Our coastal authority watches fishing grounds and harbour approaches with crewed launches, which can't stay out all day. We invite designs for a small solar-powered uncrewed surface vessel that watches, reports and comes home by itself.

1. We need 120 vessels a year, all alike.
2. To suit our store, trolley and slip: at most 3.6 m long, 0.9 m wide and 0.7 m in draught, and at most 100 kg ready to launch.
3. It works 12 hours on stored energy at a mean load of 110 W, half of it for propulsion. Our quay chargers give 10 A to 25.6 V systems.
4. A sunny day gives enough for 8 hours of watching with propulsion off. For the rest of the day it sleeps, but can still be woken by radio.
5. Static thrust ahead is 80 N. The helm can be put hard over at 4 knots. The vessel still steers home when one drive has failed.
6. Cameras look all round from at least 0.65 m above the water, with an infrared camera and a laser scanner. One more camera sees the deck from astern.
7. It carries 5 kg of mission equipment in the dry, including our radio (110 x 70 x 70 mm) and logger (44 x 90 x 72 mm).
8. It lives in salt water and full sun, with surfaces up to 30 K warmer than at assembly. Electronics are protected to IP67.
9. Knocked flat (90°), it comes upright. Flooded, it floats. Turned right over, it reports this.
10. It withstands grounding at 1 knot (1.3 kN from ahead, on its lowest part) and a 1 kN snatch under tow.
11. A person alongside, or the shore station, can stop the propulsion. Radios and lights stay on.
12. Two people with hand tools can take out the battery and electronics at the quay. Fastenings and connectors are standard, since spares are tendered separately.

## Design

**1. Energy sizes the battery and the deck**

- Twelve hours at 110 W is 1,320 Wh. A 25.6 V, 60 Ah lithium iron phosphate battery holds 1,536 Wh and weighs 13.5 kg. Lead-acid at 35 Wh/kg would weigh 44 kg and take the boat past 100 kg.
- A watching day needs 8 h x 55 W + 16 h x 4.5 W = 512 Wh. The deck takes 59 cells of 3.3 W, or 195 W. With 3.6 hours of full sun that gives 0.70 kWh.

**2. One slender hull with a deep bulb**

- A catamaran gives a wide solar deck. But within 0.9 m of beam it has no righting moment once it lies on its side with a mast. A ballasted monohull has.
- The ballast is 11 kg with its centre 45 mm above the lowest point. The same mass in the bilge, 395 mm higher, would lose 11 x 9.81 x 0.395 = 43 N m at 90°.
- The bulb is two cast-iron halves. Lead would be smaller, but it creeps under bolts.

**3. A hull that comes off its tools**

- At 120 a year, vacuum-formed ASA needs only one-sided tools and no laminating by hand.
- The stem's foot lies well ahead of its top, which is an undercut for a one-piece hull pulled upward. So there are two halves, with walls of 3.8 mm, joined on the centreline.
- A poured stem fillet, two 64 mm straps and the bilge pads back that seam. Laser-cut ASA frames are bonded across it.

**4. Grounding goes through steel, not plastic**

- 1.3 kN acts 310 mm below the keel spine's flare: 403 N m. On a section of 80 x 6.35 mm that is 60 MPa, and 316 yields at about 205.
- At the hull the lever is 385 mm. Over bolt pairs 170 mm apart this gives 2.9 kN per pair, or 1.5 kN per M8 bolt.
- Bolts straight through ASA would creep loose. Each therefore clamps a steel sleeve between the keel flange and a backing plate. The sleeve's 2.4 mm collar also sets the squeeze of the 3 mm gasket.
- A 10 mm floor beside each bolt pair spreads the pull into the bilge. I estimate 17 MPa in the hull bottom, against about 42 for ASA; a drop test must confirm it.

**5. Hatches that carry the solar panels**

- Panels bonded to a closed deck would leave no way in. They lie on three screwed covers instead, over raised coamings whose tops stand 1 mm above the rim. The aft rim is open, so the deck drains.
- Warmed by 30 K, the 1,260 mm aft cover moves 1.7 mm at each end (630 x 90e-6 x 30). Its slots leave 2.75 mm beside the steel collars under the screws. The collars stop the foam gasket at 4 of its 6 mm.

**6. Rails carry the payload and hold the mast**

- Payload changes, so two side rails and four cross rails of 20 mm slot profile stand on posts. A sealed 260 x 210 x 148 mm box holds the radio and logger.
- 5 kg at 2 g puts 49 N on each of two cross rails over 580 mm: 7.1 N m. The profile's lips alone (411 mm³) see 17 MPa; 6063-T6 yields at about 160.
- The masthead weighs about 3.6 kg. On its side at 2 g it gives 70 N x 0.6 m = 42 N m, or 22 MPa in the 38.1 x 2 mm tube. Four guys to the rails relieve the 3.5 mm deck.

**7. Flooded motors outside the hull**

- Inboard motors need shaft seals through the hull. Two flooded outer-rotor motors on stern struts need none; water lubricates their acetal sleeves.
- For 40 N through the ring between the 76 mm propeller and its 40 mm hub, an ideal duct needs about 69 W. The motor gives 0.4 N m at 3,000 rpm, 126 W. The propeller must therefore reach 55%. But its 70 mm pitch then advances 3.5 m/s, and 40 N needs 3.45 through the ring: with almost no slip left, the pitch must rise.

**8. A rudder as well as two thrusters**

- Differential thrust alone fails with one drive. The remaining thruster turns the boat with 40 N x 0.285 m = 11.4 N m. The rudder gives 60 N at 4 knots, 1.745 m behind the keel, and balances that above about 1.3 knots.
- Stalled, with its force at half chord, the blade needs 60 N x 0.0365 m = 2.2 N m, and bush friction about 0.3. The servo is rated at 6 N m and peaks at 10.
- Horn and tiller are both 40 mm long. At 35° of helm the link carries 10 / (0.040 x cos 35°) = 305 N at peak. Hard stops act at 40°.
- The blade's plate sees 60 N x 195 mm on 366 mm³ at its lower bolt: 32 MPa; 6061-T6 yields at about 240.

**9. Off, asleep and stopped are three states**

- The isolator separates the loads from the charging side, so sunlight can't power them when it is off. The bilge pump stays live.
- The power board switches the 12 V converter off for sleep. Autopilot, compass and modem stay on.
- The stop button, a remote relay and a watchdog are in series with the drive contactor's coil. Any of them, or a broken wire, stops the drive.
- Two sealed cases hold the power and control electronics. Apart from the battery's own, leads run beside it, not over it. Panel leads have slack and keyed plugs, so covers lift off. The bilge hose loops up under the deck before its check valve.

**Making**

- Hull, deck, straps and doublers: vacuum-formed ASA. The deck has 3° of draft and rounded edges. All but the straps are drilled in jigs.
- Frames and covers: laser-cut ASA. Brackets and trays: laser-cut 5052, folded where needed, with one bend radius for each gauge.
- Rails and stern frame: sawn 6063 profile, joined by bought brackets.
- Ducts, propellers, foils and pylons: sintered PA12. Their vanes and hollows would need complex moulds, which 240 thrusters a year don't justify.
- Bushes, sleeves and posts: turned. Ballast: sand-cast, with milled joint faces.
- Bought: battery, motors, servo, chargers, cameras, antennas, sealed cases, connectors, printed labels and fasteners.

**Assembly and service**

1. Bond the hull halves, transom, pads and frames; bolt on the keel and hull fittings.
2. Add the stern frame with its thrusters, then the steering.
3. Fit pump, battery, bench-tested cases and foam.
4. Bond on the deck and fill the sheer; fit covers, rails, mast, payload box, guys, pole label and stern camera.
5. For service, 36 screws free the aft cover. Once disconnected and unfastened, battery and power tray then lift out between the hatch girders.

**Check against the brief**

- Length 3.27 m (limit 3.6), beam 0.77 m (limit 0.9): met. Draught about 0.55 m (limit 0.7): to be tested afloat.
- Mass: design displacement is 75 kg; my estimate of the finished boat is nearer 86 kg, or 91 with the full payload. That is too close to 100 kg for an estimate: to be summed by part and weighed.
- 12 hours at 110 W: met with a new battery, of which it uses 86%; to be tested in the cold and with an aged one, which must be replaced below 86% capacity. Quay charging: met, by a 10 A deck socket.
- 8 hours of watching: to be tested. The payload box shades the middle panel. Without its nine cells the day still gives about 590 Wh. Heat costs about a tenth of that, and a cross rail shades the fore panel: if the full sum falls below 512 Wh, the load must drop. Waking by radio: to be tested; the modem stays on for it.
- 80 N thrust: not shown; the propellers need more pitch, then a pull test. Steering on one drive: to be tested.
- Hard over at 4 knots: servo and blade plate hold by calculation; gudgeon and clamps are to be tested.
- Camera height about 0.77 m (0.65 needed): met at the expected waterline. Infrared, scanner and stern camera: fitted. All-round view: to be tested; each of the four mast cameras needs a field of more than 90°.
- 5 kg payload: the cross rails hold it by calculation; the box's floor is to be tested.
- IP67: met by ratings for the cases and exposed units; the payload box's drilled floor and the battery's own sealing are to be tested, and the battery's order must name IP67.
- 90° knockdown: to be tested; I expect recovery from 115°.
- Flooded: foam and sealed cases displace about 102 litres, or 105 kg in sea water, against 91 kg with payload. To be tested.
- Capsize report: provided by the modem's second antenna; to be tested.
- Grounding: to be tested. Tow: the pull bends the ring eyes sideways, which must be worked out before the test.
- Stop: met by the circuit, which leaves radios and lights on.
- Quay service: met for the battery and power tray. The control case is awkward, since the payload box and cross rails come off first.
- Standard fastenings: met, by ISO screws and nuts. Connectors: open; the order must name a standard mating face for the M16 and inline ones.
- Salt and sun: the covers have room to grow at 30 K; corrosion and ageing are to be tested.
- 120 a year: to be proved on the first batch.

Weak spots, still open: the wide, flat deck keeps the boat upside down after a full capsize. It should float about 2.2° by the stern, and the ducts need that trim to stay under water; it must be worked out with payload too.

The stern pole and flagstaff are not handholds, yet someone alongside may seize either and fall in as it gives way. Both are therefore plainly marked "No handhold"; making them stronger wouldn't help, since a person's pull up there would roll the 86 kg boat over. The pole has a yellow sleeve, 130 mm long and printed on all four sides, which also takes in the camera's lead. The staff has a tag of the same length, printed on both sides. It begins 18 mm above the panel antennas, which would hide it from abeam. The authority has yet to say whether these marks are enough.

design.py (build123d, millimetres) builds the pieces and their assembly, and ends with product, the parts list, where each made piece names the folder of its shop programs. Part 1 of 5:

FILE: design.py
"""Solar uncrewed surface vessel, 3 m. X runs aft from the stem, port is -Y, the ballast bulb stands on Z = 0."""

import collections
import contextlib
import functools
import math

from build123d import *


SIDES = (-1, 1)  # port, starboard
UP, DOWN, AFT, FORE, PORT, STARBOARD = (0, 0, 1), (0, 0, -1), (1, 0, 0), (-1, 0, 0), (0, -1, 0), (0, 1, 0)
ON_BASE, TURNED_OVER = (Align.CENTER, Align.CENTER, Align.MIN), Rot(180, 0, 0)
CLEAR = {3: 3.4, 4: 4.5, 5: 5.5, 6: 6.6, 8: 9}  # ISO 273 clearance holes
PITCH = {3: 0.5, 4: 0.7, 5: 0.8, 6: 1, 8: 1.25, 16: 1.5}  # M16 as on cable glands
WASHER_T = {5: 1, 6: 1.6, 8: 1.6}  # ISO 7089
WIDE_WASHER_T, DISC_T = 2, 0.5  # DIN 7349 M5; DIN 2093 A 10, drawn flat
SEAL_D, SEAL_T = {5: 14, 6: 16, 8: 19}, 2  # bonded sealing washers, as tightened
THIN_SHEET, SHEET, BEND_R, PLATE, PLATE_BEND_R, HEAVY_PLATE = 1.52, 2.66, 3, 4.76, 7.5, 6.35  # stock gauges and their inner bend radii
BREAK, SKIN, WEB = 0.5, 2, 6  # broken edges of machined pieces; walls of the sintered foils

HULL_WALL, HULL_AFT, KEEL_Z = 3.8, 2984, 435
GLUE = 0.1  # frames are trimmed to the shell and filleted with methacrylate, which fills 3; drawn as a thin line
TRANSOM_T, TRANSOM_PAD_T = 4, 8
TRANSOM_X = HULL_AFT + TRANSOM_T
STATIONS = [0, 0.002, 0.008, 0.025, 0.06, 0.12, 0.2, 0.31, 0.45, 0.6, 0.75, 0.87, 0.96, 1]  # shares of a waterline's length
WATERLINES = [  # height, stem, faired end, half-breadths at the inner stations
    (800, 96, 3540, [26, 52, 102, 169, 256, 327, 355, 361, 360, 352, 341, 315]),
    (752, 88, 3520, [22, 45, 87, 149, 233, 307, 347, 358, 358, 351, 335, 285]),
    (706, 64, 3470, [16, 32, 63, 115, 193, 270, 328, 349, 350, 342, 312, 233]),
    (660, 38, 3380, [12, 24, 47, 89, 157, 231, 299, 334, 337, 326, 286, 191]),
    (610, 17, 3220, [11, 21, 39, 72, 129, 197, 267, 313, 318, 304, 260, 163]),
    (560, 5, 2990, [11, 20, 35, 62, 108, 167, 232, 283, 292, 277, 233, 144]),
    (512, 0, 2700, [10, 19, 32, 54, 88, 134, 189, 237, 251, 239, 198, 121]),
    (474, 10, 2410, [10, 18, 29, 46, 70, 103, 142, 182, 198, 188, 155, 95]),
    (450, 36, 2140, [8, 15, 24, 35, 50, 70, 95, 121, 135, 130, 108, 66]),
    (439, 80, 1920, [5, 9, 14, 20, 27, 36, 47, 60, 68, 67, 56, 35]),
    (KEEL_Z, 135, 1760, [1, 2, 2, 2, 2, 2, 2, 2, 2, 2, 2, 2])]
KNOTS = [math.acos(1 - 2 * share) for share in STATIONS]
STRAP_W, STRAP_T = 64, 2.8  # a poured fillet, two straps and the pads back the centre seam from deck to transom
STEM_FILLET = [(106, 774), (80, 706), (54, 660), (34, 610), (22, 560), (18, 512), (28, 478), (56, 456), (135, 445), (330, 444)]  # its inner edge

SHEER = [(81, 0), (93, 38), (173, 112), (1060, 365), (1500, 372), (2000, 374), (2500, 369), (3100, 356)]  # ends of tangent arcs
DECK_AFT, DECK_CORNER, DECK_WALL, DECK_DRAFT, DECK_R, RIM_R = 3002, 20, 3.5, 3, 9, 20
RIM_TOP, RIM_LOW, RIM_W, RIM_SLOPE, LAND_Z = 784, 762, 46, 30, 778
SHEER_Z, UNDER_Z = RIM_TOP - DECK_WALL, LAND_Z - DECK_WALL
SCUPPER_Y, SCUPPER_X, FILLET_Z = 304, 2990, 769  # the aft rim is open, so that the deck drains; bonding paste fills the skirt
COAMING_Z, COAMING_RUN, COAMING_INSET, COAMING_R = 785, 9, 2.5, 5  # the hatches open in two raised plinths, whose tops lie above the rim
COAMING_H, COAMING_UNDER = COAMING_Z - LAND_Z, COAMING_Z - DECK_WALL
COAMING_SLOPE = math.degrees(math.atan(COAMING_H / COAMING_RUN))
OPENINGS = [(412, 656, 115), (706, 1050, 180), (1242, 1598, 180), (1745, 2610, 252), (2675, 2916, 252)]  # from, to, half width

# Covers and solar panels
COVER_T, COVER_R, COVER_GAP, SCREW_INSET, SCREW_PITCH = 3, 10, 4, 10, 110
GASKET_T, GASKET_INSET, GASKET_W = 6, 16, 8  # the foam is squeezed by a third
COVER_Z = COAMING_Z + COVER_GAP
PANEL_Z = COVER_Z + COVER_T
COVERS = {"Fore": [(370, 144), (568, 222), (1092, 222)], "Mid": [(1200, 222), (1638, 222)], "Aft": [(1698, 291), (2958, 291)]}
COAMINGS = [[*COVERS["Fore"][:2], COVERS["Mid"][-1]], COVERS["Aft"]]  # the forward one is the mast's step too
RIVET_HEAD, RIVET_NUTS = 1, {4: (15, DECK_WALL + 2), 5: (21, DECK_WALL + SHEET + 2)}  # length under the head, and the plain part of it: the grip and a bulge of 2
# The screws clamp steel collars, under whose flanges a cover slides: 30 K of sun moves the aft one's ends by 1.7 and its sides by 0.8
COLLAR_D, COLLAR_BORE, COLLAR_FLANGE_D, COLLAR_FLANGE_T, COLLAR_HOLE, COLLAR_SLOT = 6, 4.3, 14, 1.2, 8.5, 11.5
COLLAR_L = COVER_GAP + COVER_T - RIVET_HEAD
CELL, CELL_PITCH, CELL_CORNER, CELL_T, LAMINATE_T, LAMINATE_EDGE, LEAD_BOSS = 125, 129.5, 11, 0.5, 2, 5, 16
PANELS = {  # cover, first cell edge, cells along, cells across, lead boss from that edge
    "Bow": ("Fore", 405, 1, 2, 65), "Fore": ("Fore", 548, 4, 3, 450), "Mid": ("Mid", 1226, 3, 3, 325), "Aft": ("Aft", 1767, 9, 4, 580)}
HANDLE_X, HANDLE_Y, HANDLE_SPAN = 1735, 110, 56
BATTEN, BATTEN_WALL, BATTEN_R, BATTEN_LENGTHS = 15.875, 1.2, 1.6, {"Long batten": 440, "Short batten": 330}  # square tubes under the covers
BATTENS = {"Fore": ("Short batten", [895]), "Mid": ("Short batten", [1420]),
           "Aft": ("Long batten", [PANELS["Aft"][1] + k * CELL_PITCH for k in (1, 2, 3, 4, 5, 6, 8)])}  # between the rows of cells

# Inner structure
BULKHEAD_T, FORE_BULKHEAD_X, MAIN_BULKHEAD_X, AFT_BULKHEAD_X = 4, 681, 1670, 2650
FRAME_STOPS, STOP_PIN, STOP_PIN_Z = ((FORE_BULKHEAD_X, -1), (MAIN_BULKHEAD_X, 1)), (3, 12), 771.5  # pins in jig-drilled holes behind the deck's skirt set these two stations
WINDOW_Y, WINDOW_Z, WINDOW_D, BOW_WAY = 95, 670, 110, (-110, 738)
LANE_X, LANE_Y, LANE_Z, LANE_PITCH = 2140, 150, 640, 9  # the harness runs on either side of the battery
KEEL_FLOOR_REACH, KEEL_FLOOR_T, KEEL_FLOOR_Z = 115, 10, 510  # a floor stands on each end of the keel pad, beside its pair of bolts
AFT_FLOORS, AFT_FLOOR_T, FLOOR_KNEE = ((1960, 495, 478), (2400, 535, 515)), 5, (50, 13)  # station, top, height of the half lap; a knee's foot and head
STRINGER_Y, STRINGER_T, STRINGER_STEP, STRINGER_WAISTS, BATTERY_BED, POWER_BED = 110, 12, 2180, ((1690, 1810, 478), (2225, 2375, 508)), 500, 540
PAD_TOP, PAD_T, PAD_W, KEEL_PAD_L, PUMP_PAD_AFT = 448.5, 10, 76, 260, 1772
SHELF_Z, SHELF_Y = 620, 175
GIRDER_FORE, GIRDER_T, GIRDER_H, GIRDER_LEG, GIRDER_LAP, GIRDER_FLANGE_W = 1860, 4, 52, 30, 25, 30
GIRDER_TOP, GIRDER_Y, GIRDER_BRIDGE = COVER_Z - BATTEN - 0.5, SHELF_Y - GLUE - GIRDER_T / 2, OPENINGS[3][1] - 12  # the long battens bear on its flange
WEB_TOP = GIRDER_TOP - GIRDER_T
FOAM, FORE_FOAM_Z, STERN_FOAM_Z, POUR_Z, AFT_LIMBER_Z = (400, 140, 110), 526, 650, 716, 505

KEEL_X, KEEL_BOLT_X, KEEL_BOLT_Y, KEEL_FLANGE, KEEL_BACKING, SHOE_Z = 1420, 85, 18, (210, 64), (46, 72), 430
KEEL_FLOOR_XS = (KEEL_X - KEEL_FLOOR_REACH, KEEL_X + KEEL_FLOOR_REACH)
# The bolts clamp steel: flange, sleeves and backing plates. Each sleeve's collar bears on the shoe and alone sets the gasket's squeeze.
KEEL_SLEEVE_D, KEEL_SLEEVE_BORE, KEEL_SLEEVE_L, KEEL_COLLAR_D, KEEL_COLLAR_T, KEEL_GASKET_T = 12, 8.5, 21.5, 15, 2.4, 3
# Only the shoe's holes are close. Paste fills the wide ones in hull and pad, and beds the backing plates on a stack of 17.5 to 21.
KEEL_HOLE, KEEL_POT_D, KEEL_POT_L = KEEL_SLEEVE_D + 0.2, 16, 11.5
KEEL_FLANGE_Z, KEEL_BACKING_Z = SHOE_Z - KEEL_COLLAR_T - HEAVY_PLATE, SHOE_Z + KEEL_SLEEVE_L
KEEL_BOLTS = [(end * KEEL_BOLT_X, side * KEEL_BOLT_Y) for end in SIDES for side in SIDES]
SPINE_W, SPINE_TAB, SPINE_FLARE, SPINE_TOE, FIN_CHORD, FIN_THICK, FIN_NOSE = 80, 60, 60, 6, 150, 18, -58  # the spine's head flares out past the bolts
FIN_TOP, ANODE_Z = KEEL_FLANGE_Z - SPINE_TOE - SPINE_FLARE, KEEL_FLANGE_Z - 32
BULB_R, BULB_NOSE, BULB_TAIL, BULB_BOLT_X, BULB_SEAT, BULB_BORE, BULB_GROOVE, BULB_GROOVE_W = 45, 160, 240, 22, 28, 22, 3.1, SPINE_W + 0.4

# Hull fittings
RING_EYES, PAD_EYES, PAD_EYE, PAD_EYE_T, PAD_EYE_SCREWS, BED_T = [(590, 735), (795, 737)], [(2184, 727), (2386, 727)], (40, 60), 3, (13, 22), 3
DOUBLER_XS, DOUBLER_ZS, DOUBLER_T, DOUBLER_ACROSS, RING_SHANK, RING_BACKING_D = (520, 865), (690, 768), 5, 6, 30, 50  # behind both ring eyes
OUTLET, OUTLET_D, PUMP_X, PROBE_X, PUMP_PILOT, PUMP_LEAD_Y, HOSE_LOOP_Z = (1735, 712), 20, 1712, 1758, 2.3, -13, 748
PROBE_Y, PROBE_TIPS, PROBE_H = -14, 16, 32  # the pump starts at 25 above its pad and stops at 10, which leaves the probe's tips dry
HOSE_D, CUFF_L, SPOUT_Y, SPOUT_Z, TAIL_DEPTH = 16, 18, 10, PAD_TOP + 100, 45  # 13 bore; the tips of the pump's spout and the outlet's tail

# Deck fittings
SOCKET_Y, SOCKET_D, VENT_X, BOW_LIGHT = 262, 16, 1105, (330, -95)  # M16 x 1.5
SOCKET_ROW = [(772 + 35 * k, -SOCKET_Y) for k in range(6)]  # stop button, stern camera, shore charger, midship box and two spares
PLUGS = [SOCKET_ROW[3], (807, SOCKET_Y), (1017, SOCKET_Y)]
COMPASS_SOCKET = (982, SOCKET_Y)
SOCKETS = [*SOCKET_ROW[:3], *SOCKET_ROW[4:], (842, SOCKET_Y), COMPASS_SOCKET]
VENTS = [(VENT_X, side * SOCKET_Y) for side in SIDES]
JACK_D, JACKS = 6.35, [(985 + 26 * k, -SOCKET_Y + 11 * side) for k in range(4) for side in SIDES]  # SMA, 1/4-36
RADIO_JACK, MODEM_JACK = (1060, SOCKET_Y), (1060, SOCKET_Y + 22)
CAPS, RIM_STUD_XS, RIM_MIDDLE = [(1351, -252), (1512, -252), (1668, -205)], [361, 446, *range(1876, 2976, 157)], 21
ISOLATOR_AT, ISOLATOR_D, ISOLATOR, ISOLATOR_POLES = (1200, SOCKET_Y), 20, (50, 50, 40), 13  # M20 x 1.5 neck
KNOB_Z, SPINDLE, SPINDLE_H, KNOB_SEAT = 16, 8, 10, 3
PLUG_H, SOCKET_H, STUB, JACK_H, INLINE_L = 58, 32, 14, 16, 50
INLINE_PLUGS = [(2275, -381, 770), (2925, -369, 770)]

# Rails: 20 and 30 series slot profiles: slot, lip, chamber width, chamber's straight depth, floor depth, core
CORE_THREAD = {20: (5, 17), 30: (8, 24)}  # diameter and depth in a profile's end
PROFILE = {20: (6.2, 1.8, 11, 3.4, 6.1, 4.2), 30: (8.2, 2.2, 16.5, 5.2, 9, 6.8)}
RAIL, RAIL_Y, RAIL_Z, SIDE_RAIL = 20, 372, RIM_TOP + 1, (615, 1717)
CROSS_XS, FORE_POST_Y, POST_Y, GUY_Y = (706, 1268, 1495, 1645), 246, 290, 366  # a post under each end of each cross rail
CROSS_Z, RAIL_POST_D, RAIL_NUT_HOLE = RAIL_Z + RAIL, 15, 7.3
RAIL_POST_H = CROSS_Z - LAND_Z - RIVET_HEAD
RAIL_KNEE_W, RAIL_KNEE_DROP, RAIL_KNEE_GAP = 32, 30, 3  # under the posts that hold the guys down; paste fills the gap to the bulkhead
RAIL_KNEE_REACH = MAIN_BULKHEAD_X + BULKHEAD_T / 2 + RAIL_KNEE_GAP - CROSS_XS[-1]
RAIL_TOP, CROSS_HALF = CROSS_Z + RAIL, RAIL_Y + RAIL / 2
BRACKET_L, BRACKET_WALL, BRACKET_BASE_HOLE, BRACKET_UP_HOLE = 30, 3, 18, 10
EYE_R, EYE_WIRE, EYE_Z, RIGGING_L, JAW_W = 7, 4, 11, 104, 11

# Mast
MAST_X, MAST_D, MAST_WALL, MAST_FLANGE, MAST_BOLTS, SOCKET_DEPTH = 1145, 38.1, 2, 100, 80, 3
GUY_Z, GUY_R, GUY_ANGLE = 1283, 32, 38
PLATFORM_X, PLATFORM_Z, PLATFORM_D, PLATFORM_T, PLATFORM_WAY = 1130, 1352, 330, 3.42, 81
PLATFORM_TOP, WAY_D = PLATFORM_Z + PLATFORM_T, 32
MAST_FOOT, MAST_HEAD = COAMING_Z + HEAVY_PLATE - SOCKET_DEPTH, PLATFORM_Z - HEAVY_PLATE + SOCKET_DEPTH
CAMERA_R, CAMERA_DROP, CAMERA_HOLES, CAMERA_BRACKET_HOLES = 126, 29, 12, (-19, 10)
ANTENNA, ANTENNA_X, ANTENNA_Y, ANTENNA_Z, ANTENNA_HOLES, ANTENNA_FOOT = (34, 148, 204), 1192, 114, 1378, (25, 55), (-22, 14)
RADIO_ANTENNA, RADIO_X, RADIO_Z, RADIO_LEGS, RADIO_STUB = (30, 66, 155), 1234, 1387, [(6, side * 27) for side in SIDES], (-25, 22, 14)
SCANNER, SCANNER_X, SCANNER_POSTS, SCANNER_POST_H, SHELF = (104, 100, 32), 1035, [(x, y) for x in (1035, 1075) for y in (-35, 35)], 45, (985, 1135, 104, 8)
SCANNER_SILL, SCANNER_RAKE = 8, 12
STAFF_X, STAFF_POST_D, STAFF_POST_H, STAFF_D, STAFF_TOP = 1205, 25.4, 188, 6, 2300
STAFF_BORE, STAFF_SEAT, GLAND_THREAD, POST_THREAD = 6.1, 55, 12.5, 16  # the plain whip stands deep in its post
STAFF_Z = PLATFORM_TOP + STAFF_POST_H - STAFF_SEAT
FLAG_Z, FLAG_T, FLAG_PLEAT_R = 1842, 0.5, 8
FLAG_PLEATS = [(0, 0), (-28, -6), (-54, 7), (-80, -6), (-104, 4)]  # its hanging folds in plan
FLAG_EDGE = [(-9, 440), (-12, 400), (-21, 362), (-40, 325), (-64, 280), (-85, 205), (-96, 100), (-99, 0)]
MAST_TIES = (915, 1085, 1225)
LABEL_L, LABEL_T, STAFF_TAG_W, STAFF_LABEL_Z, POLE_LABEL_Z = 130, 0.5, 30, 1600, 1200  # the staff's stands clear above the panel antennas

# Midship box
BOX, BOX_X, BOX_BASE_H, BOX_WALL, BOX_CORNER, BOX_FIX_Y = (260, 210, 148), (CROSS_XS[1] + CROSS_XS[2]) / 2, 53, 3, 9, 70
BOX_GLANDS, BOX_SIDE_GLANDS, GLAND_H = [(70, -20), (22, 20), (66, 60)], [(40, 125), (0, 125)], 25
LID_SCREW_SEAT, PACK_R, PACK_STRAP_X, TIE_T = 8, 19, 30, 1.2
KNOCKOUTS, KNOCKOUT_PITCH, KNOCKOUT_D, KNOCKOUT_Z = 4, 34, 20, 30

# Stern frame
BEAM, BEAM_Z, BEAM_HALF, BLOCK_T, BEAM_BOLT_YS = 30, 750, 300, 15, (130, 215)
BEAM_X, BEAM_TOP, BEAM_LOW, ARM_Y = TRANSOM_X + BLOCK_T + BEAM / 2, BEAM_Z + BEAM / 2, BEAM_Z - BEAM / 2, BEAM_HALF - BEAM / 2
BEAM_AFT = BEAM_X + BEAM / 2
TRAY_FORE, TRAY_AFT, STUD_XS, STUD_L, STRUT_Z = 3095, 3195, (3114, 3176), 70, 637
STERN_BOX, STOP_BOX_H, JUNCTION_H, STERN_BOX_Y, STERN_BOX_HOLES, STERN_BOX_SHIFT = (74, 110), 72, 50, 215, 32, 23
POLE_X, POLE_TOP, GUDGEON_Z, GUDGEON_W, GUDGEON_BOLT_Y, GUDGEON_BOLT_ZS = BEAM_AFT + RAIL / 2, 1483, 650, 60, 20, (664, 688)
CAP_H, CAP_W, HEAD_H, HEAD_REACH, HEAD_FLOOR, PAN = 37, 26, 52, 78, 10, 45
LUG_RADII, LUG_H, LUG_ANGLE, LUG_PLAY = (5.5, 11), 5, 60, 0.3  # the pan's stops
TRANSOM_PLUGS = [(-190, 665), (190, 665), (232, 690)]  # thrusters and servo

# Steering
STOCK_X, STOCK_D, STOCK_PLAY, STOCK_PIN, STOCK_ENDS = 3165, 12, 0.1, 4, (640, 776)
BUSH_D, BUSH_L, BUSH_FLANGE_D, BUSH_FLANGE_T, BUSH_PRESS, BUSH_LEAD_IN, END_PLAY = 16, 10, 22, 3, 0.06, 0.3, 0.2
TILLER_R, TILLER_T, TILLER_W, HUB_R, SERVO_Y, HELM, HARD_STOP, STOP_R = 40, 12, 16, 12, 90, 35, 40, 30
TILLER_Z = BEAM_TOP - BUSH_FLANGE_T - END_PLAY - TILLER_T
STOP_ANGLE = math.radians(HARD_STOP) + math.asin((TILLER_W / 2 + 5) / STOP_R)  # an M6 head is 10 across
STOPS = [(-STOP_R * math.cos(STOP_ANGLE), side * STOP_R * math.sin(STOP_ANGLE)) for side in SIDES]
CLAMP_T, CLAMP_L, CLAMP_BOLT_X, CLAMP_ZS = 14, 40, 31, (GUDGEON_Z + BUSH_FLANGE_T, 720)
BLADE, BLADE_TOP, FOIL_TOP, FOIL_SPAN, FOIL_SPINE, SPINE_DEPTH = (20, 80), 740, 585, 240, (5, 55), 190
CLAMP_SLOT_X, CLAMP_SLOT_W = BLADE[0] - 0.2, HEAVY_PLATE + 0.08  # the slot is finished to the plate as measured
FOIL_ROOT, FOIL_TIP = (-28, 130, 19), (-20, 112, 16)  # nose, chord, thickness
SERVO, SERVO_SHIFT, SERVO_HOLES, HORN_PCD = (68, 106, 38), (-13, 8), (25, 40), 16
BALL_W, ROD_END_L = 8, 27  # DIN ISO 12240-4 K, M5
LINK_Z = TILLER_Z - BALL_W / 2

# Thrusters: 100 duct, 76 propeller, 1.1 diameters under water
THRUSTER_Z, DUCT_R, PROP_R, PROP_PITCH, POD_R, DUCT_PAD, PAD_SCREWS = 510, 50, 38, 70, 20, 53, (22, 9)
BASE_FORE, BASE_AFT, TUBE_END, TUBE_D, SLEEVE_D, SHAFT_D, ARM_TIP, ARM_SCREW_X = -31, -21, 4, 11, 7, 5, 45, -22
SLEEVE_L, SLEEVE_BORE, SLEEVE_FLANGE_D, SLEEVE_FLANGE_T = 8, 5.17, 10.5, 1  # the bore closes as the sleeve is pressed in
TUBE_PLAY, TUBE_FLANGE_D, TUBE_FLANGE_T, STATOR_SEAT_D = 0.04, 13, 1.5, 15
STATOR, ROTOR, ROTOR_D, ROTOR_PCD, NOSE_SCREW_R = (-16, -2), (-19, 9), 35, 18, 13
LEAD_D, LEAD_WAY, LEAD_R, LEAD_BEND = 6.5, 7, 12, 20  # three cores of 1.5 mm2 in a thin-walled polyurethane sheath
ARM_ANGLES, PYLON_FOOT, PYLON_SEAT, PYLON_H = (45, 135, 225, 315), 5, 12, STRUT_Z - THRUSTER_Z - DUCT_PAD

# Battery and electronics
BATTERY, BATTERY_X, TIE_ROD_XS, TIE_ROD_L = (330, 172, 215), 1953, (1850, 2030), 242
POWER_X, POWER_SCREW_XS, DAMPER_Y, DAMPER_H = 2390, (2200, 2580), 115, 15
CASES = {  # sealed, for all that is not itself IP67: middle, bed, length, width, tray screws a side
    "power": (POWER_X, POWER_BED, 360, 270, 3), "control": (KEEL_X, KEEL_FLOOR_Z + DAMPER_H, 280, 200, 2)}
CASE_H, CASE_BASE_H, CASE_WALL, CASE_CORNER, CASE_FLANGE_T, CASE_BOSS, CASE_SCREW_SEAT = 110, 100, 2.5, 7, 3, 10, 6
LOW_ROW, HIGH_ROW, GLAND_PITCH, HARNESS_R = 63, 87, 28, 24
CASE_WAYS = {  # place across and height of the glands in each end wall
    **{(case, FORE): [((k - (count - 1) / 2) * GLAND_PITCH / 2, (LOW_ROW, HIGH_ROW)[k % 2]) for k in range(count)] for case, count in (("power", 14), ("control", 10))},
    ("power", AFT): [(-60, LOW_ROW), (-30, HIGH_ROW), (60, LOW_ROW), (90, LOW_ROW)], ("control", AFT): [(k * GLAND_PITCH, HIGH_ROW) for k in range(-2, 3)]}
VOLTS = 25.6
BOARD, BOARD_CORNER, BOARD_T, BOARD_AT, BOARD_HOLES, BOARD_LIFT = (110, 80), 3, 1.6, (POWER_X + 28, -76), (100, 70), 10
BOARD_PLUGS = {"supply": (-34, 33), "converter": (-4, 33), "coil": (32, 33), "stop": (32, -33), "signal": (4, -33), "probe": (-26, -33)}
POWER_Z, CONTROL_Z = (bed + CASE_BOSS + THIN_SHEET for _, bed, *_ in CASES.values())
BOX_FLOOR_Z, TERMINAL_H = RAIL_TOP + BOX_WALL, 5
LOOP_Z = 738  # of the panels' leads under their covers
PANEL_PLUGS = {"Bow": (FORE_BULKHEAD_X, 60, LOOP_Z), "Fore": (MAST_X, 0, 696), "Mid": (MAIN_BULKHEAD_X, -60, LOOP_Z), "Aft": (AFT_BULKHEAD_X, -155, POWER_BED + HIGH_ROW)}  # in the frames, facing forward
TURNED_UNITS = ("Speed controller", "Autopilot")  # their sockets lie forward
UNITS = {  # carrier, size, terminals, places
    "Solar charger": ("power", (100, 113, 40), 2, [(POWER_X - 112, side * 60) for side in SIDES]),
    "Main fuse": ("power", (36, 76, 28), 2, [(POWER_X - 41, 76)]),
    "Charge bar": ("power", (30, 140, 22), 8, [(POWER_X - 44, -42)]),
    "Contactor": ("power", (46, 60, 50), 3, [(POWER_X + 28, 2)]),
    "Converter": ("power", (90, 76, 32), 4, [(POWER_X + 28, 76)]),
    "Bus bar": ("power", (30, 110, 22), 5, [(POWER_X + 101, -60)]),
    "Drive fuses": ("power", (40, 90, 20), 6, [(POWER_X + 101, 56)]),
    "Speed controller": ("power", (40, 80, 22), 4, [(POWER_X + 145, side * 51) for side in SIDES]),
    "Network switch": ("control", (70, 110, 26), 7, [(KEEL_X - 86, -17)]),
    "Modem": ("control", (50, 32, 16), 2, [(KEEL_X - 96, 60)]),
    "Vision computer": ("control", (110, 100, 45), 3, [(KEEL_X + 10, -40)]),
    "Router": ("control", (100, 75, 26), 4, [(KEEL_X + 5, 53)]),
    "Autopilot": ("control", (50, 85, 20), 7, [(KEEL_X + 96, -28)]),
    "Receiver": ("control", (25, 45, 12), 2, [(KEEL_X + 96, 48)]),
    "Payload pack": ("box", (110, 70, 70), 3, [(1400, -45)]),
    "Logger": ("box", (44, 90, 72), 2, [(1305, -25)]),
    "Compass": ("platform", (26, 26, 24), 1, [(1008, -56)]),
    "Thermal camera": ("hung", (110, 40, 54), 1, [(1140, -73)]),
    "Mast hub": ("hung", (110, 40, 54), 7, [(1140, 73)])}
CARRIERS = {"power": (POWER_Z, THIN_SHEET), "control": (CONTROL_Z, THIN_SHEET), "box": (BOX_FLOOR_Z, BOX_WALL), "platform": (PLATFORM_TOP, PLATFORM_T), "hung": (PLATFORM_Z, PLATFORM_T)}


# ---------------------------------------------------------------- features that many pieces share

def at(x=0, y=0, z=0, up=UP, along=None):
    """A place whose Z points up and whose X points along."""
    return Plane(origin=(x, y, z), x_dir=along or (STARBOARD if abs(up[0]) > 0.9 else AFT), z_dir=up).location


def both_sides(points):
    return [*points, *((x, -y) for x, y in reversed(points) if y)]


def square(x, y):
    return [(i * x, j * y) for i in SIDES for j in SIDES]


def peg(place, d, length, mode=Mode.ADD):
    """A cylinder that stands on the place."""
    with Locations(place):
        Cylinder(d / 2, length, align=ON_BASE, mode=mode)


def bore(place, d, depth):
    """A hole that goes down from the place."""
    peg(place * Pos(0, 0, -depth), d, depth, Mode.SUBTRACT)


def drilled(place, d, depth):
    """A blind hole that ends in the drill's point."""
    bore(place, d, depth)
    with Locations(place * Pos(0, 0, -depth) * Rot(180, 0, 0)):
        Cone(d / 2, 0, 0.3 * d, align=ON_BASE, mode=Mode.SUBTRACT)


def tapped(place, d, depth):
    """A blind metric thread that goes down from the place, with the tap drill's run-out."""
    drilled(place, d - PITCH[d], depth + 3 * PITCH[d])
    bore(place, d, depth)


def holes(points, d):
    """Round holes in the sketch."""
    with Locations(*points):
        Circle(d / 2, mode=Mode.SUBTRACT)


def between(x0, x1, y0, y1, radius=0, mode=Mode.ADD):
    """A rectangle in the sketch, by its edges."""
    with Locations(((x0 + x1) / 2, (y0 + y1) / 2)):
        RectangleRounded(x1 - x0, y1 - y0, radius, mode=mode) if radius else Rectangle(x1 - x0, y1 - y0, mode=mode)


def hexagon(place, across, height, mode=Mode.ADD):
    with BuildSketch(place) as flats:
        RegularPolygon(across / 2, 6, major_radius=False)
    extrude(flats.sketch, amount=height, mode=mode)


def flange(root, out, way, width, reach, t=SHEET, r=BEND_R):
    """A square bend and its leg. root: the middle of the sheet's edge, on the inside of the bend; reach: from that face to the tip."""
    with BuildSketch(Plane(origin=root, x_dir=out, z_dir=Vector(out).cross(Vector(way)))) as side:
        with BuildLine():
            RadiusArc((0, 0), (r, r), -r)
            Polyline((r, r), (r, reach), (r + t, reach), (r + t, r))
            RadiusArc((r + t, r), (0, -t), r + t)
            Line((0, -t), (0, 0))
        make_face()
    extrude(side.sketch, amount=width / 2, both=True)


def foil(nose, chord, thick, plane):
    """A symmetric NACA four-digit section with a blunt tail."""
    half = lambda s: 5 * thick * (0.2969 * math.sqrt(s) - 0.126 * s - 0.3516 * s**2 + 0.2843 * s**3 - 0.1015 * s**4) + 0.5 * s
    shares = [(k / 8) ** 2 for k in range(-8, 9)]
    points = [(nose + s * chord, math.copysign(half(s), k - 8)) for k, s in enumerate(shares)]
    with BuildSketch(plane) as section_:
        with BuildLine():
            Spline(*points)
            Line(points[-1], points[0])
        make_face()
    return section_.sketch


def foil_room(nose, chord, thick, plane):
    """The hollow of a foil."""
    return foil(nose + SKIN + 0.5, 0.84 * chord, thick - 2 * SKIN - 0.2, plane)


def webs(fore, aft):
    """Three upright webs, which carry a hollow foil on its spine."""
    with Locations(((fore + aft) / 2, 0)), GridLocations((aft - fore) / 2, 0, 3, 1):
        Box(WEB, 40, 1000, mode=Mode.SUBTRACT)


# ---------------------------------------------------------------- hull

def waterline(half, knots=KNOTS):
    """One closed waterline through the points of its starboard half, from the stem aft."""
    ring = [*half, *(Vector(p.X, -p.Y, p.Z) for p in half[-2:0:-1])]
    return Edge.make_spline(ring, periodic=True, parameters=[*knots, *(2 * math.pi - k for k in knots[-2::-1])])


def offsets(z, stem, end, halves):
    return [Vector(stem + share * (end - stem), y, z) for share, y in zip(STATIONS, [0, *halves, 0])]


@functools.cache
def hull_skin():
    return hull_loft(0).faces().sort_by(SortBy.AREA)[-1]


@functools.cache
def hull_loft(wall):
    """The hull's moulded form, or the room inside a wall of that thickness."""
    count = len(WATERLINES)
    girths = [Edge.make_spline(list(points), parameters=list(range(count))).geom_adaptor() for points in zip(*(offsets(*row) for row in WATERLINES))]
    lines = [waterline([Vector(girth.Value(k / 2)) for girth in girths]) for k in range(2 * count - 1)]
    if wall:
        knots = sorted([*KNOTS, *((a + b) / 2 for a, b in zip(KNOTS, KNOTS[1:]))])
        rows = [[Vector(line.geom_adaptor().Value(k)) for k in knots] for line in lines[:-1]]
        rows = [[p - hull_skin().normal_at(p) * wall for p in row] for row in rows]
        rows[0] = [Vector(p.X, p.Y, WATERLINES[0][0]) for p in rows[0]]
        lines = [*(waterline(row, knots) for row in rows), lines[-1].moved(Pos(0, 0, wall))]
    return Solid.make_loft([Wire([line]) for line in lines])


@functools.cache
def on_hull(x, z, side):
    """The place on the outside of the hull at that station and height: Z outward, X level."""
    point, normal = max(hull_skin().find_intersection_points(Axis((x, 0, z), STARBOARD)), key=lambda hit: hit[0].Y)
    return at(point.X, side * point.Y, point.Z, (normal.X, side * normal.Y, normal.Z), (normal.Y, -side * normal.X, 0))


def stop_pins(side):
    """Where the pins that set a bulkhead come out of the hull: Z across the boat."""
    points = (on_hull(x + face * (BULKHEAD_T + STOP_PIN[0]) / 2, STOP_PIN_Z, side).position for x, face in FRAME_STOPS)
    return [at(*point, (0, side, 0)) for point in points]


def hull_holes(side):
    """Place and diameter of each hole through one half."""
    found = [(on_hull(*eye, side), CLEAR[8]) for eye in RING_EYES]
    found += [(on_hull(*eye, side) * Pos(x, y), CLEAR[5]) for eye in PAD_EYES for x, y in square(*PAD_EYE_SCREWS)]
    found += [(at(KEEL_X + x, y, KEEL_Z, DOWN), KEEL_POT_D) for x, y in KEEL_BOLTS if y * side > 0]
    found += [(place, STOP_PIN[0]) for place in stop_pins(side)]
    return found + [(on_hull(*OUTLET, side), OUTLET_D + 0.5)] * (side > 0)


def hull_half(side):
    with BuildPart() as half:
        with BuildSketch():
            between(-10, HULL_AFT - GLUE, *sorted((side * 0.9 * GLUE, side * 400)))
        extrude(amount=SHEER_Z - GLUE)
        add(hull_loft(0), mode=Mode.INTERSECT)
        add(hull_loft(HULL_WALL), mode=Mode.SUBTRACT)
        with BuildPart(mode=Mode.SUBTRACT):
            for place, d in hull_holes(side):
                peg(place * Pos(0, 0, -10), d, 14)
    return half.part


def make_port_hull():
    return hull_half(-1)


def make_starboard_hull():
    return hull_half(1)


def stem_zone(play=0):
    """What lies ahead of the stem fillet's inner edge, and under it."""
    (_, top), (end, _) = STEM_FILLET[0], STEM_FILLET[-1]
    with BuildPart() as zone:
        with BuildSketch(Plane.XZ.shift_origin((play, 0, play))):
            with BuildLine():
                Spline(*STEM_FILLET)
                Polyline(STEM_FILLET[-1], (end, 400), (-10, 400), (-10, top), STEM_FILLET[0])
            make_face()
        extrude(amount=STRAP_W / 2 + play, both=True)
    return zone.part


def make_stem_fillet():
    with BuildPart() as paste:
        add(stem_zone())
        add(hull_loft(HULL_WALL + GLUE), mode=Mode.INTERSECT)
    return paste.part


def strap_ends():
    return {"Fore strap": (STEM_FILLET[-1][0] + 0.5, KEEL_X - KEEL_PAD_L / 2 - 0.5), "Aft strap": (PUMP_PAD_AFT + 0.5, HULL_AFT - TRANSOM_PAD_T - 0.5)}


def strap_zone(fore, aft, play=0):
    """What lies under a strap's upper face."""
    with BuildPart() as zone:
        with BuildSketch(Plane.XY.offset(400)):
            between(fore, aft, -STRAP_W / 2 - play, STRAP_W / 2 + play)
        extrude(amount=SHELF_Z - 400)
        add(hull_loft(HULL_WALL + GLUE).moved(Pos(0, 0, STRAP_T + play)), mode=Mode.SUBTRACT)
    return zone.part


def make_strap(name):
    with BuildPart() as strap:
        add(strap_zone(*strap_ends()[name]))
        add(hull_loft(HULL_WALL + GLUE), mode=Mode.INTERSECT)
    return strap.part


def doubler_zone(side, play=0):
    """What lies outboard of a doubler's inner face."""
    with BuildPart() as zone:
        with BuildSketch(Plane.XY.offset(DOUBLER_ZS[0] - play)):
            between(DOUBLER_XS[0] - play, DOUBLER_XS[1] + play, *sorted((side * 100, side * 400)))
        extrude(amount=DOUBLER_ZS[1] - DOUBLER_ZS[0] + 2 * play)
        add(hull_loft(HULL_WALL + GLUE).moved(Pos(0, -side * (DOUBLER_ACROSS + play))), mode=Mode.SUBTRACT)
    return zone.part


def make_doubler(side):
    """It spreads both ring eyes' pull into the topside, the sheer and the fore bulkhead."""
    with BuildPart() as doubler:
        add(doubler_zone(side))
        add(hull_loft(HULL_WALL + GLUE), mode=Mode.INTERSECT)
        for eye in RING_EYES:
            bore(on_hull(*eye, side), CLEAR[8], 14)
    return doubler.part


def hull_section(plane, wall=HULL_WALL + GLUE):
    """The hull's room where the plane cuts it, laid flat in that plane's own X and Y."""
    return plane.to_local_coords(hull_loft(wall).intersect(plane).faces()[0])


def station(x, t, top):
    """The outline of a frame of that thickness which fits the hull at x, up to its top, and bridges the strap there."""
    room = hull_section(Plane.YZ.offset(x + math.copysign(t / 2, x - MAIN_BULKHEAD_X)))
    with BuildSketch() as outline:
        between(-400, 400, 400, top)
        add(room, mode=Mode.INTERSECT)
        if any(fore < x < aft for fore, aft in strap_ends().values()):
            with BuildSketch(mode=Mode.SUBTRACT):
                between(-STRAP_W / 2 - 0.5, STRAP_W / 2 + 0.5, 400, SHELF_Z)
                add(room.moved(Pos(0, STRAP_T + 0.4)), mode=Mode.SUBTRACT)
    return outline.sketch


def scupper(skin):
    """The gap in the aft rim, seen from astern: in the deck's underside (skin = 0) or in its top."""
    half, floor, slope = SCUPPER_Y - skin * math.tan(math.radians(RIM_SLOPE / 2)), UNDER_Z + skin, math.tan(math.radians(RIM_SLOPE))
    return [(-half, floor), (half, floor), (half + 12 / slope, floor + 12), (-half - 12 / slope, floor + 12)]


def knee_notches(post_y):
    half = RAIL_KNEE_W / 2 + RAIL_KNEE_GAP
    for side in SIDES:
        between(side * post_y - half, side * post_y + half, UNDER_Z - SHEET - BEND_R, RIM_TOP, mode=Mode.SUBTRACT)


def crown(cover):
    """The rise of a frame's top into the coaming of that cover."""
    half = COVERS[cover][-1][1] - COAMING_INSET - DECK_WALL
    Polygon((-half - COAMING_RUN, UNDER_Z), (half + COAMING_RUN, UNDER_Z), (half, COAMING_UNDER), (-half, COAMING_UNDER), align=None)


def plug_hole(panel):
    holes([PANEL_PLUGS[panel][1:]], SOCKET_D + 0.3)


def beam_bolts():
    return [(side * y, BEAM_Z) for side in SIDES for y in BEAM_BOLT_YS]


def gudgeon_bolts():
    return [(side * GUDGEON_BOLT_Y, z) for z in GUDGEON_BOLT_ZS for side in SIDES]


def make_transom():
    with BuildPart() as transom:
        with BuildSketch():
            between(-400, 400, 400, SHEER_Z)
            add(hull_section(Plane.YZ.offset(HULL_AFT), 0), mode=Mode.INTERSECT)
            holes(beam_bolts(), CLEAR[8])
            holes(gudgeon_bolts(), CLEAR[6])
            holes(TRANSOM_PLUGS, SOCKET_D + 0.3)
            Polygon(*scupper(-GLUE), align=None, mode=Mode.SUBTRACT)
        extrude(amount=TRANSOM_T, dir=UP)
    return transom.part


def make_transom_pad():
    with BuildPart() as pad:
        with BuildSketch():
            add(station(HULL_AFT - TRANSOM_PAD_T / 2, TRANSOM_PAD_T, SHEER_Z - GLUE))
            holes(beam_bolts(), CLEAR[8])
            holes(gudgeon_bolts(), CLEAR[6])
            holes(TRANSOM_PLUGS, 36)  # room for the connectors' nuts
            Polygon(*scupper(-GLUE), align=None, mode=Mode.SUBTRACT)
            for side in SIDES:
                between(*sorted((side * 50, side * 158)), 602, 718, 30, Mode.SUBTRACT)
                holes([(side * 288, 730)], 48)
        extrude(amount=TRANSOM_PAD_T, dir=UP)
    return pad.part


def make_fore_bulkhead():
    face = Plane.YZ.offset(FORE_BULKHEAD_X - BULKHEAD_T / 2)
    with BuildPart() as bulkhead:
        with BuildSketch():
            add(station(FORE_BULKHEAD_X, BULKHEAD_T, UNDER_Z))
            crown("Fore")
            holes([BOW_WAY], SOCKET_D + 0.3)
            plug_hole("Bow")
            knee_notches(FORE_POST_Y)
            for side in SIDES:
                add(face.to_local_coords(doubler_zone(side, 3 * GLUE).intersect(face).faces()[0]), mode=Mode.SUBTRACT)
        extrude(amount=BULKHEAD_T, dir=UP)
    return bulkhead.part


def make_mast_frame():
    with BuildPart() as frame:
        with BuildSketch():
            add(station(MAST_X, BULKHEAD_T, UNDER_Z))
            crown("Fore")
            between(-MAST_FLANGE / 2 - RAIL_KNEE_GAP, MAST_FLANGE / 2 + RAIL_KNEE_GAP, COAMING_UNDER - HEAVY_PLATE, RIM_TOP, mode=Mode.SUBTRACT)
            holes([(side * WINDOW_Y, WINDOW_Z) for side in SIDES], WINDOW_D)
            holes([(side * WINDOW_Y, 535) for side in SIDES], 100)
            holes([(side * 235, WINDOW_Z) for side in SIDES], 100)
            holes([(side * 200, 565) for side in SIDES], 60)
            plug_hole("Fore")
            holes([(0, KEEL_Z)], 36)  # limber hole
        extrude(amount=BULKHEAD_T, dir=UP)
    return frame.part


def make_main_bulkhead():
    with BuildPart() as bulkhead:
        with BuildSketch():
            add(station(MAIN_BULKHEAD_X, BULKHEAD_T, UNDER_Z))
            between(-LANE_Y - 15, LANE_Y + 15, 530, 700, 30, Mode.SUBTRACT)  # the harness passes here
            holes([(side * 245, 660) for side in SIDES], 90)
            holes([(side * 218, 562) for side in SIDES], 60)
            plug_hole("Mid")
            knee_notches(POST_Y)
            between(-PAD_W / 2 - 12, PAD_W / 2 + 12, 400, PAD_TOP + GLUE, mode=Mode.SUBTRACT)  # bridges the pump pad
            holes([(0, PAD_TOP)], 36)  # limber hole
        extrude(amount=BULKHEAD_T, dir=UP)
    return bulkhead.part


def make_aft_bulkhead():
    with BuildPart() as bulkhead:
        with BuildSketch():
            add(station(AFT_BULKHEAD_X, BULKHEAD_T, UNDER_Z))
            crown("Aft")
            between(-130, 130, 560, 725, 30, Mode.SUBTRACT)  # the stern's leads pass here
            holes([(side * 250, 700) for side in SIDES], 90)
            plug_hole("Aft")
            holes([(0, AFT_LIMBER_Z)], 36)  # limber hole
        extrude(amount=BULKHEAD_T, dir=UP)
    return bulkhead.part


def keel_floor_sockets():
    """Place, diameter and depth of the holes for the dampers' M4 inserts."""
    return [(at(side * DAMPER_Y, KEEL_FLOOR_Z, KEEL_FLOOR_T / 2, STARBOARD), 5, 11) for side in SIDES]


def keel_floor(x):
    with BuildPart() as floor:
        with BuildSketch():
            add(station(x, KEEL_FLOOR_T, KEEL_FLOOR_Z))
            between(-PAD_W / 2 - 12, PAD_W / 2 + 12, 400, PAD_TOP, mode=Mode.SUBTRACT)  # stands on the keel pad, with a limber hole at either side
        extrude(amount=KEEL_FLOOR_T, dir=UP)
        for socket in keel_floor_sockets():
            drilled(*socket)
    return floor.part


def make_fore_keel_floor():
    return keel_floor(KEEL_FLOOR_XS[0])


def make_aft_keel_floor():
    return keel_floor(KEEL_FLOOR_XS[1])


def aft_floor(x, top, lap):
    """Its knees hold the hatch girders upright."""
    foot, head = (SHELF_Y + width for width in FLOOR_KNEE)
    with BuildPart() as floor:
        with BuildSketch():
            add(station(x, AFT_FLOOR_T, SHELF_Z))
            between(10 - SHELF_Y, SHELF_Y - 10, top, RIM_TOP, 10, Mode.SUBTRACT)
            for side in SIDES:
                Polygon(*[(side * y, z) for y, z in ((SHELF_Y, SHELF_Z), (foot, SHELF_Z), (head, WEB_TOP), (SHELF_Y, WEB_TOP))][::side], align=None)
                Polygon(*[(side * y, z) for y, z in ((foot, SHELF_Z), (foot + 100, SHELF_Z - 100), (foot + 100, SHELF_Z))][::side], align=None, mode=Mode.SUBTRACT)
                between(side * STRINGER_Y - STRINGER_T / 2 - 0.15, side * STRINGER_Y + STRINGER_T / 2 + 0.15, lap, SHELF_Z, mode=Mode.SUBTRACT)
            holes([(0, top - 58)], 44)  # limber hole
        extrude(amount=AFT_FLOOR_T, dir=UP)
    return floor.part


def make_battery_floor():
    return aft_floor(*AFT_FLOORS[0])


def make_tray_floor():
    return aft_floor(*AFT_FLOORS[1])


def stringer_holes():
    """Station, height and thread of each insert in a stringer's top edge."""
    return [*((x, BATTERY_BED, 5) for x in TIE_ROD_XS), *((x, POWER_BED, 4) for x in POWER_SCREW_XS)]


def stringer_sockets():
    return [(at(x, z, STRINGER_T / 2, STARBOARD), d + 1, 2 * d + 3) for x, z, d in stringer_holes()]

def make_stringer():
    fore, aft = MAIN_BULKHEAD_X + BULKHEAD_T / 2 + 0.15, AFT_BULKHEAD_X - BULKHEAD_T / 2 - 0.15
    with BuildPart() as stringer:
        with BuildSketch():
            between(fore, aft, 400, BATTERY_BED)
            between(STRINGER_STEP, aft, 400, POWER_BED)
            for waist in STRINGER_WAISTS:
                between(*waist, SHELF_Z, 20, Mode.SUBTRACT)
            add(hull_section(Plane.XZ.offset(STRINGER_Y + STRINGER_T / 2)), mode=Mode.INTERSECT)
            for x, _, lap in AFT_FLOORS:
                between(x - AFT_FLOOR_T / 2 - 0.15, x + AFT_FLOOR_T / 2 + 0.15, 400, lap + 0.2, mode=Mode.SUBTRACT)
        extrude(amount=STRINGER_T, dir=UP)
        for socket in stringer_sockets():
            drilled(*socket)
    return stringer.part


def make_girder():
    """The web. It stands astride both aft floors, bonded to their knees, and its end is bonded to the aft bulkhead."""
    aft, low = AFT_BULKHEAD_X - BULKHEAD_T / 2 - GLUE, GIRDER_TOP - GIRDER_H
    with BuildPart() as girder:
        with BuildSketch() as outline:
            between(GIRDER_FORE, aft, low, WEB_TOP)
            for x, _, _ in AFT_FLOORS:
                between(x - GIRDER_LEG / 2, x + GIRDER_LEG / 2, SHELF_Z - GIRDER_LAP, low)
            fillet(outline.vertices().filter_by(lambda v: abs(v.Y - low) < 0.01 and v.X < aft - 1), 15)
            for x, _, _ in AFT_FLOORS:
                between(x - AFT_FLOOR_T / 2 - 0.15, x + AFT_FLOOR_T / 2 + 0.15, 400, SHELF_Z, mode=Mode.SUBTRACT)
            between(GIRDER_BRIDGE, aft + 10, RIM_LOW - 0.5, RIM_TOP, 3, Mode.SUBTRACT)  # passes under the opening's flange
        extrude(amount=GIRDER_T, dir=UP)
    return girder.part


def make_girder_flange():
    """Bonded along the web and onto the knees, it makes a T of the girder."""
    with BuildPart() as strip:
        with BuildSketch():
            between(0, GIRDER_BRIDGE - GIRDER_FORE, -GIRDER_FLANGE_W / 2, GIRDER_FLANGE_W / 2, 5)
        extrude(amount=GIRDER_T)
    return strip.part


def fit_to_bilge(x):
    """Shapes the underside of a pad whose top lies on Z = 0."""
    add(hull_loft(HULL_WALL + GLUE).moved(Pos(-x, 0, -PAD_TOP)), mode=Mode.INTERSECT)


def make_keel_pad():
    with BuildPart() as pad:
        with BuildSketch():
            RectangleRounded(KEEL_PAD_L, PAD_W, 8)
            holes(KEEL_BOLTS, KEEL_POT_D)
        extrude(amount=-PAD_T)
        fit_to_bilge(KEEL_X)
    return pad.part


def pump_screws():
    return [(0, -29), (0, 29), (PROBE_X - PUMP_X, 0)]


def make_pump_pad():
    with BuildPart() as pad:
        with BuildSketch():
            between(KEEL_X + KEEL_PAD_L / 2 + 0.5 - PUMP_X, PUMP_PAD_AFT - PUMP_X, -PAD_W / 2, PAD_W / 2, 8)
            holes(pump_screws(), PUMP_PILOT)
        extrude(amount=-PAD_T)
        fit_to_bilge(PUMP_X)
    return pad.part


def make_buoyancy_block():
    with BuildPart() as block:
        Box(*FOAM)
    return block.part


def make_bow_foam():
    with BuildPart() as foam:
        with BuildSketch():
            between(-10, FORE_BULKHEAD_X - BULKHEAD_T / 2, -400, 400)
        extrude(amount=POUR_Z)
        add(stem_zone(0.3), mode=Mode.SUBTRACT)
        add(strap_zone(STEM_FILLET[-1][0], FORE_BULKHEAD_X, 0.4), mode=Mode.SUBTRACT)
        add([doubler_zone(side, 0.5) for side in SIDES], mode=Mode.SUBTRACT)
        add(hull_loft(HULL_WALL + GLUE), mode=Mode.INTERSECT)
    return foam.part


def block_holes():
    return [(side * (BEAM_BOLT_YS[1] - BEAM_BOLT_YS[0]) / 2, 0) for side in SIDES]


def make_transom_block():
    with BuildPart() as block:
        with BuildSketch():
            between(-120, 120, -25, 10, 5)
            for x in (-84, 0, 84):  # arches between the bolts' pads, open below so that they drain
                between(x - 21, x + 21, -40, -2, 8, Mode.SUBTRACT)
            holes(block_holes(), CLEAR[8])
        extrude(amount=BLOCK_T)
    return block.part


# ---------------------------------------------------------------- deck, covers and panels

def sheer_plan(inset, corner):
    with BuildSketch() as plan:
        with BuildLine():
            heading = Vector(0, 1)
            for start, end in zip(SHEER, SHEER[1:]):
                heading = TangentArc(start, end, tangent=heading) % 1
            Line(SHEER[-1], (SHEER[-1][0], 0))
            mirror(about=Plane.XZ)
        make_face()
        split(bisect_by=Plane.YZ.offset(DECK_AFT), keep=Keep.BOTTOM)
        if inset:
            offset(amount=-inset, kind=Kind.INTERSECTION)
        fillet(plan.vertices().group_by(Axis.X)[-1], corner)
    return plan.sketch


def hatch_plan(half, inset=0, corner=0):
    """The outline through the points of its starboard half."""
    with BuildSketch() as plan:
        Polygon(*both_sides(half)[::-1], align=None)
        if inset:
            offset(amount=-inset, kind=Kind.INTERSECTION)
        if corner:
            fillet(plan.vertices(), corner)
    return plan.sketch


def faces_at(form, z):
    return form.faces().filter_by(Plane.XY).filter_by(lambda face: abs(face.center().Z - z) < 0.01)


def deck_form(skin, low):
    """What lies under the deck's underside (skin = 0) or under its top (skin = its wall), from the height low up."""
    top, land, plinth = SHEER_Z + skin, UNDER_Z + skin, COAMING_UNDER + skin
    inset = DECK_WALL - 1.07 * skin - (RIM_LOW - low) * math.tan(math.radians(DECK_DRAFT))
    well_inset = RIM_W + skin * math.tan(math.radians(RIM_SLOPE / 2))
    foot_inset = COAMING_INSET + (DECK_WALL - 1.2 * skin) * math.tan(math.radians(COAMING_SLOPE / 2)) - COAMING_RUN
    with BuildPart() as form:
        with BuildSketch(Plane.XY.offset(low)):
            add(sheer_plan(inset, DECK_CORNER - inset))
        extrude(amount=top - low, dir=UP)
        draft(form.faces().filter_by(Plane.XY, reverse=True), Plane.XY.offset(low), DECK_DRAFT)
        fillet(faces_at(form, top)[0].outer_wire().edges(), DECK_R + 0.92 * skin)
        with BuildPart(mode=Mode.SUBTRACT) as well:
            with BuildSketch(Plane.XY.offset(land)):
                add(sheer_plan(well_inset, RIM_W + RIM_R - well_inset))
            extrude(amount=top - land + 1, dir=UP)
            draft(well.faces().filter_by(Plane.XY, reverse=True), Plane.XY.offset(land), RIM_SLOPE - 90)
        fillet(faces_at(form, top)[0].inner_wires()[0].edges(), RIM_R + skin)
        fillet(faces_at(form, land)[0].outer_wire().edges(), RIM_R - skin)
        with BuildSketch(Plane.YZ.offset(SCUPPER_X + 0.07 * skin)) as gap:
            Polygon(*scupper(skin), align=None)
        extrude(amount=-RIM_W - 10, mode=Mode.SUBTRACT)
        revolve(gap.sketch, Axis((SCUPPER_X + 0.07 * skin, 0, UNDER_Z - DECK_R), STARBOARD), 90, mode=Mode.SUBTRACT)
        for half in COAMINGS:
            with BuildPart() as coaming:
                with BuildSketch(Plane.XY.offset(land)):
                    add(hatch_plan(half, foot_inset, COVER_R - foot_inset))
                extrude(amount=COAMING_H, dir=UP)
                draft(coaming.faces().filter_by(Plane.XY, reverse=True), Plane.XY.offset(land), 90 - COAMING_SLOPE)
        fillet([edge for wire in faces_at(form, land)[0].inner_wires() for edge in wire.edges()], COAMING_R + DECK_WALL - skin)
        fillet(faces_at(form, plinth).edges(), COAMING_R)
        for fore, aft, half in OPENINGS:
            with BuildPart(mode=Mode.SUBTRACT) as opening:
                with BuildSketch(Plane.XY.offset(low)):
                    between(fore - inset, aft + inset, -half - inset, half + inset, 30 + inset)
                extrude(amount=plinth - low + 1, dir=UP)
                draft(opening.faces().filter_by(Plane.XY, reverse=True), Plane.XY.offset(low), -DECK_DRAFT)
        fillet([edge for face in faces_at(form, plinth) for wire in face.inner_wires() for edge in wire.edges()], DECK_R + 0.92 * skin)
    return form.part


def make_sheer_fillet():
    """Gunned in between the deck's skirt and the hull, it makes a lap joint of the sheer."""
    with BuildPart() as paste:
        add(deck_form(-GLUE, RIM_LOW - 6))
        split(bisect_by=Plane.XY.offset(FILLET_Z))
        split(bisect_by=Plane.YZ.offset(HULL_AFT - 1), keep=Keep.BOTTOM)
        with BuildPart(mode=Mode.SUBTRACT):
            with BuildSketch(Plane.XY.offset(RIM_LOW)):
                between(0, 3000, -450, 450)
            extrude(amount=30)
            add(hull_loft(-GLUE), mode=Mode.INTERSECT)
    return paste.part


def rim_studs():
    rim = sheer_plan(RIM_MIDDLE, 1).face()
    return [(x, side * rim.intersect(Plane.YZ.offset(x)).edges()[0].length / 2) for x in RIM_STUD_XS for side in SIDES]


@functools.cache
def cover_screws(cover):
    """Evenly spaced along each side, from corner to corner."""
    sides = [(edge, math.ceil(edge.length / SCREW_PITCH)) for edge in hatch_plan(COVERS[cover], SCREW_INSET).wire().order_edges()]
    return [tuple(edge @ (k / count))[:2] for edge, count in sides for k in range(count)]


def mast_bolts(x=0):
    return [(x + i, j) for i, j in square(MAST_BOLTS / 2, MAST_BOLTS / 2)]


def rail_fixings(xs=CROSS_XS):
    return [(x, side * (FORE_POST_Y if x == CROSS_XS[0] else POST_Y)) for x in xs for side in SIDES]


def deck_holes():
    """Points, by diameter."""
    return {6: [p for cover in COVERS for p in cover_screws(cover)], 7: rail_fixings(), CLEAR[6]: mast_bolts(MAST_X), 6.5: [*JACKS, RADIO_JACK, MODEM_JACK],
            16.5: [*PLUGS, *SOCKETS, *VENTS, BOW_LIGHT], 20.5: [ISOLATOR_AT]}


def make_deck():
    with BuildPart() as deck:
        add(deck_form(DECK_WALL, RIM_LOW))
        add(deck_form(0, RIM_LOW - 6), mode=Mode.SUBTRACT)
        with BuildSketch(Plane.XY.offset(COAMING_Z + 1)):
            for d, points in deck_holes().items():
                with Locations(*points):
                    Circle(d / 2)
        extrude(amount=UNDER_Z - COAMING_Z - 2, mode=Mode.SUBTRACT)
    return deck.part


def handle_screws():
    return [(HANDLE_X, side * HANDLE_Y + end * HANDLE_SPAN / 2) for side in SIDES for end in SIDES]


def make_cover(cover):
    with BuildPart() as lid:
        with BuildSketch():
            add(hatch_plan(COVERS[cover], 0, COVER_R))
            with Locations(*cover_screws(cover)):
                SlotOverall(COLLAR_SLOT, COLLAR_HOLE, mode=Mode.SUBTRACT) if cover == "Aft" else Circle(COLLAR_HOLE / 2, mode=Mode.SUBTRACT)
            holes([(x + lead, 0) for on, x, _, _, lead in PANELS.values() if on == cover], LEAD_BOSS + 0.5)
            if cover == "Aft":
                holes(handle_screws(), CLEAR[4])
        extrude(amount=COVER_T, dir=UP)
    return lid.part


def make_cover_collar():
    """Its flange's underside is Z = 0."""
    with BuildPart() as collar:
        peg(at(), COLLAR_FLANGE_D, COLLAR_FLANGE_T)
        peg(at(up=DOWN), COLLAR_D, COLLAR_L)
        bore(at(z=COLLAR_FLANGE_T), COLLAR_BORE, COLLAR_FLANGE_T + COLLAR_L)
    return collar.part


def make_batten(name):
    with BuildPart() as batten:
        with BuildSketch():
            RectangleRounded(BATTEN, BATTEN, BATTEN_R)
            RectangleRounded(BATTEN - 2 * BATTEN_WALL, BATTEN - 2 * BATTEN_WALL, BATTEN_R - BATTEN_WALL, mode=Mode.SUBTRACT)
        extrude(amount=BATTEN_LENGTHS[name])
    return batten.part


def make_gasket(cover):
    with BuildPart() as gasket:
        with BuildSketch():
            add(hatch_plan(COVERS[cover], GASKET_INSET, COVER_R + GASKET_W))
            add(hatch_plan(COVERS[cover], GASKET_INSET + GASKET_W, COVER_R), mode=Mode.SUBTRACT)
        extrude(amount=GASKET_T, dir=UP)
    return gasket.part


def make_laminate(panel):
    _, _, along, across, lead = PANELS[panel]
    with BuildPart() as laminate:
        with BuildSketch():
            between(-LAMINATE_EDGE, along * CELL_PITCH + LAMINATE_EDGE, -across * CELL_PITCH / 2 - LAMINATE_EDGE, across * CELL_PITCH / 2 + LAMINATE_EDGE, 4)
        extrude(amount=LAMINATE_T)
        peg(at(lead, 0, 0, DOWN), LEAD_BOSS, STUB)  # potted lead exit
    return laminate.part


def make_cells(panel):
    _, _, along, across, _ = PANELS[panel]
    with BuildPart() as cells:
        with BuildSketch() as string:
            with Locations((along * CELL_PITCH / 2, 0)):
                with GridLocations(CELL_PITCH, CELL_PITCH, along, across):
                    Rectangle(CELL, CELL)
                chamfer(string.vertices(), CELL_CORNER)
                with GridLocations(0, CELL_PITCH, 1, across):  # the tabs that join them
                    Rectangle(max((along - 1) * CELL_PITCH, 3), 3)
            with Locations((CELL_PITCH / 2, 0)):
                Rectangle(3, (across - 1) * CELL_PITCH)
        extrude(amount=CELL_T)
    return cells.part


def make_handle():
    with BuildPart() as handle:
        with BuildSketch(Plane.YZ):
            between(-HANDLE_SPAN / 2 - 5, HANDLE_SPAN / 2 + 5, -18, 18, 12)
            between(-HANDLE_SPAN / 2 + 5, HANDLE_SPAN / 2 - 5, -12, 12, 7, Mode.SUBTRACT)
            split(bisect_by=Plane.ZX)
        extrude(amount=4.5, both=True)
        for end in SIDES:
            bore(at(0, end * HANDLE_SPAN / 2, 0, DOWN), 4, 8)
    return handle.part


def make_rivet_nut(d):
    """Closed-end, with its head on Z = 0 and its thread behind the plain part; drawn without the bulge"""
    length, plain = RIVET_NUTS[d]
    with BuildPart() as nut:
        peg(at(), d + 5, RIVET_HEAD)
        peg(at(up=DOWN), d + 2, length)
        bore(at(z=RIVET_HEAD), CLEAR[d], RIVET_HEAD + plain)
        bore(at(), d, length - 1.5)
    return nut.part


def make_blanking_cap():
    with BuildPart() as cap:
        peg(at(), 40, 9)
        fillet(cap.edges().group_by(Axis.Z)[-1], 3)
    return cap.part


def make_knurled_pin():
    """Its knurl bites into a drilled hole; the teeth are drawn as a plain band"""
    d, length = STOP_PIN
    with BuildPart() as pin:
        peg(at(up=DOWN), d, length)
        chamfer(pin.edges().group_by(Axis.Z)[0], BREAK)
        peg(at(up=DOWN), d + 0.2, 2.5)
    return pin.part


def make_rim_stud():
    """A saddle for a cable tie, on its bonding foot."""
    with BuildPart() as stud:
        peg(at(), 12, 7)
        fillet(stud.edges().group_by(Axis.Z)[-1], 2.5)
        with Locations((0, 0, 3)):
            Box(4, 14, 2, mode=Mode.SUBTRACT)
        with BuildSketch():
            RectangleRounded(30, 13, 2)
        extrude(amount=1)
    return stud.part


def panel_thread():
    """The M16 x 1.5 tail of a through-deck fitting."""
    peg(at(up=DOWN), SOCKET_D, STUB)
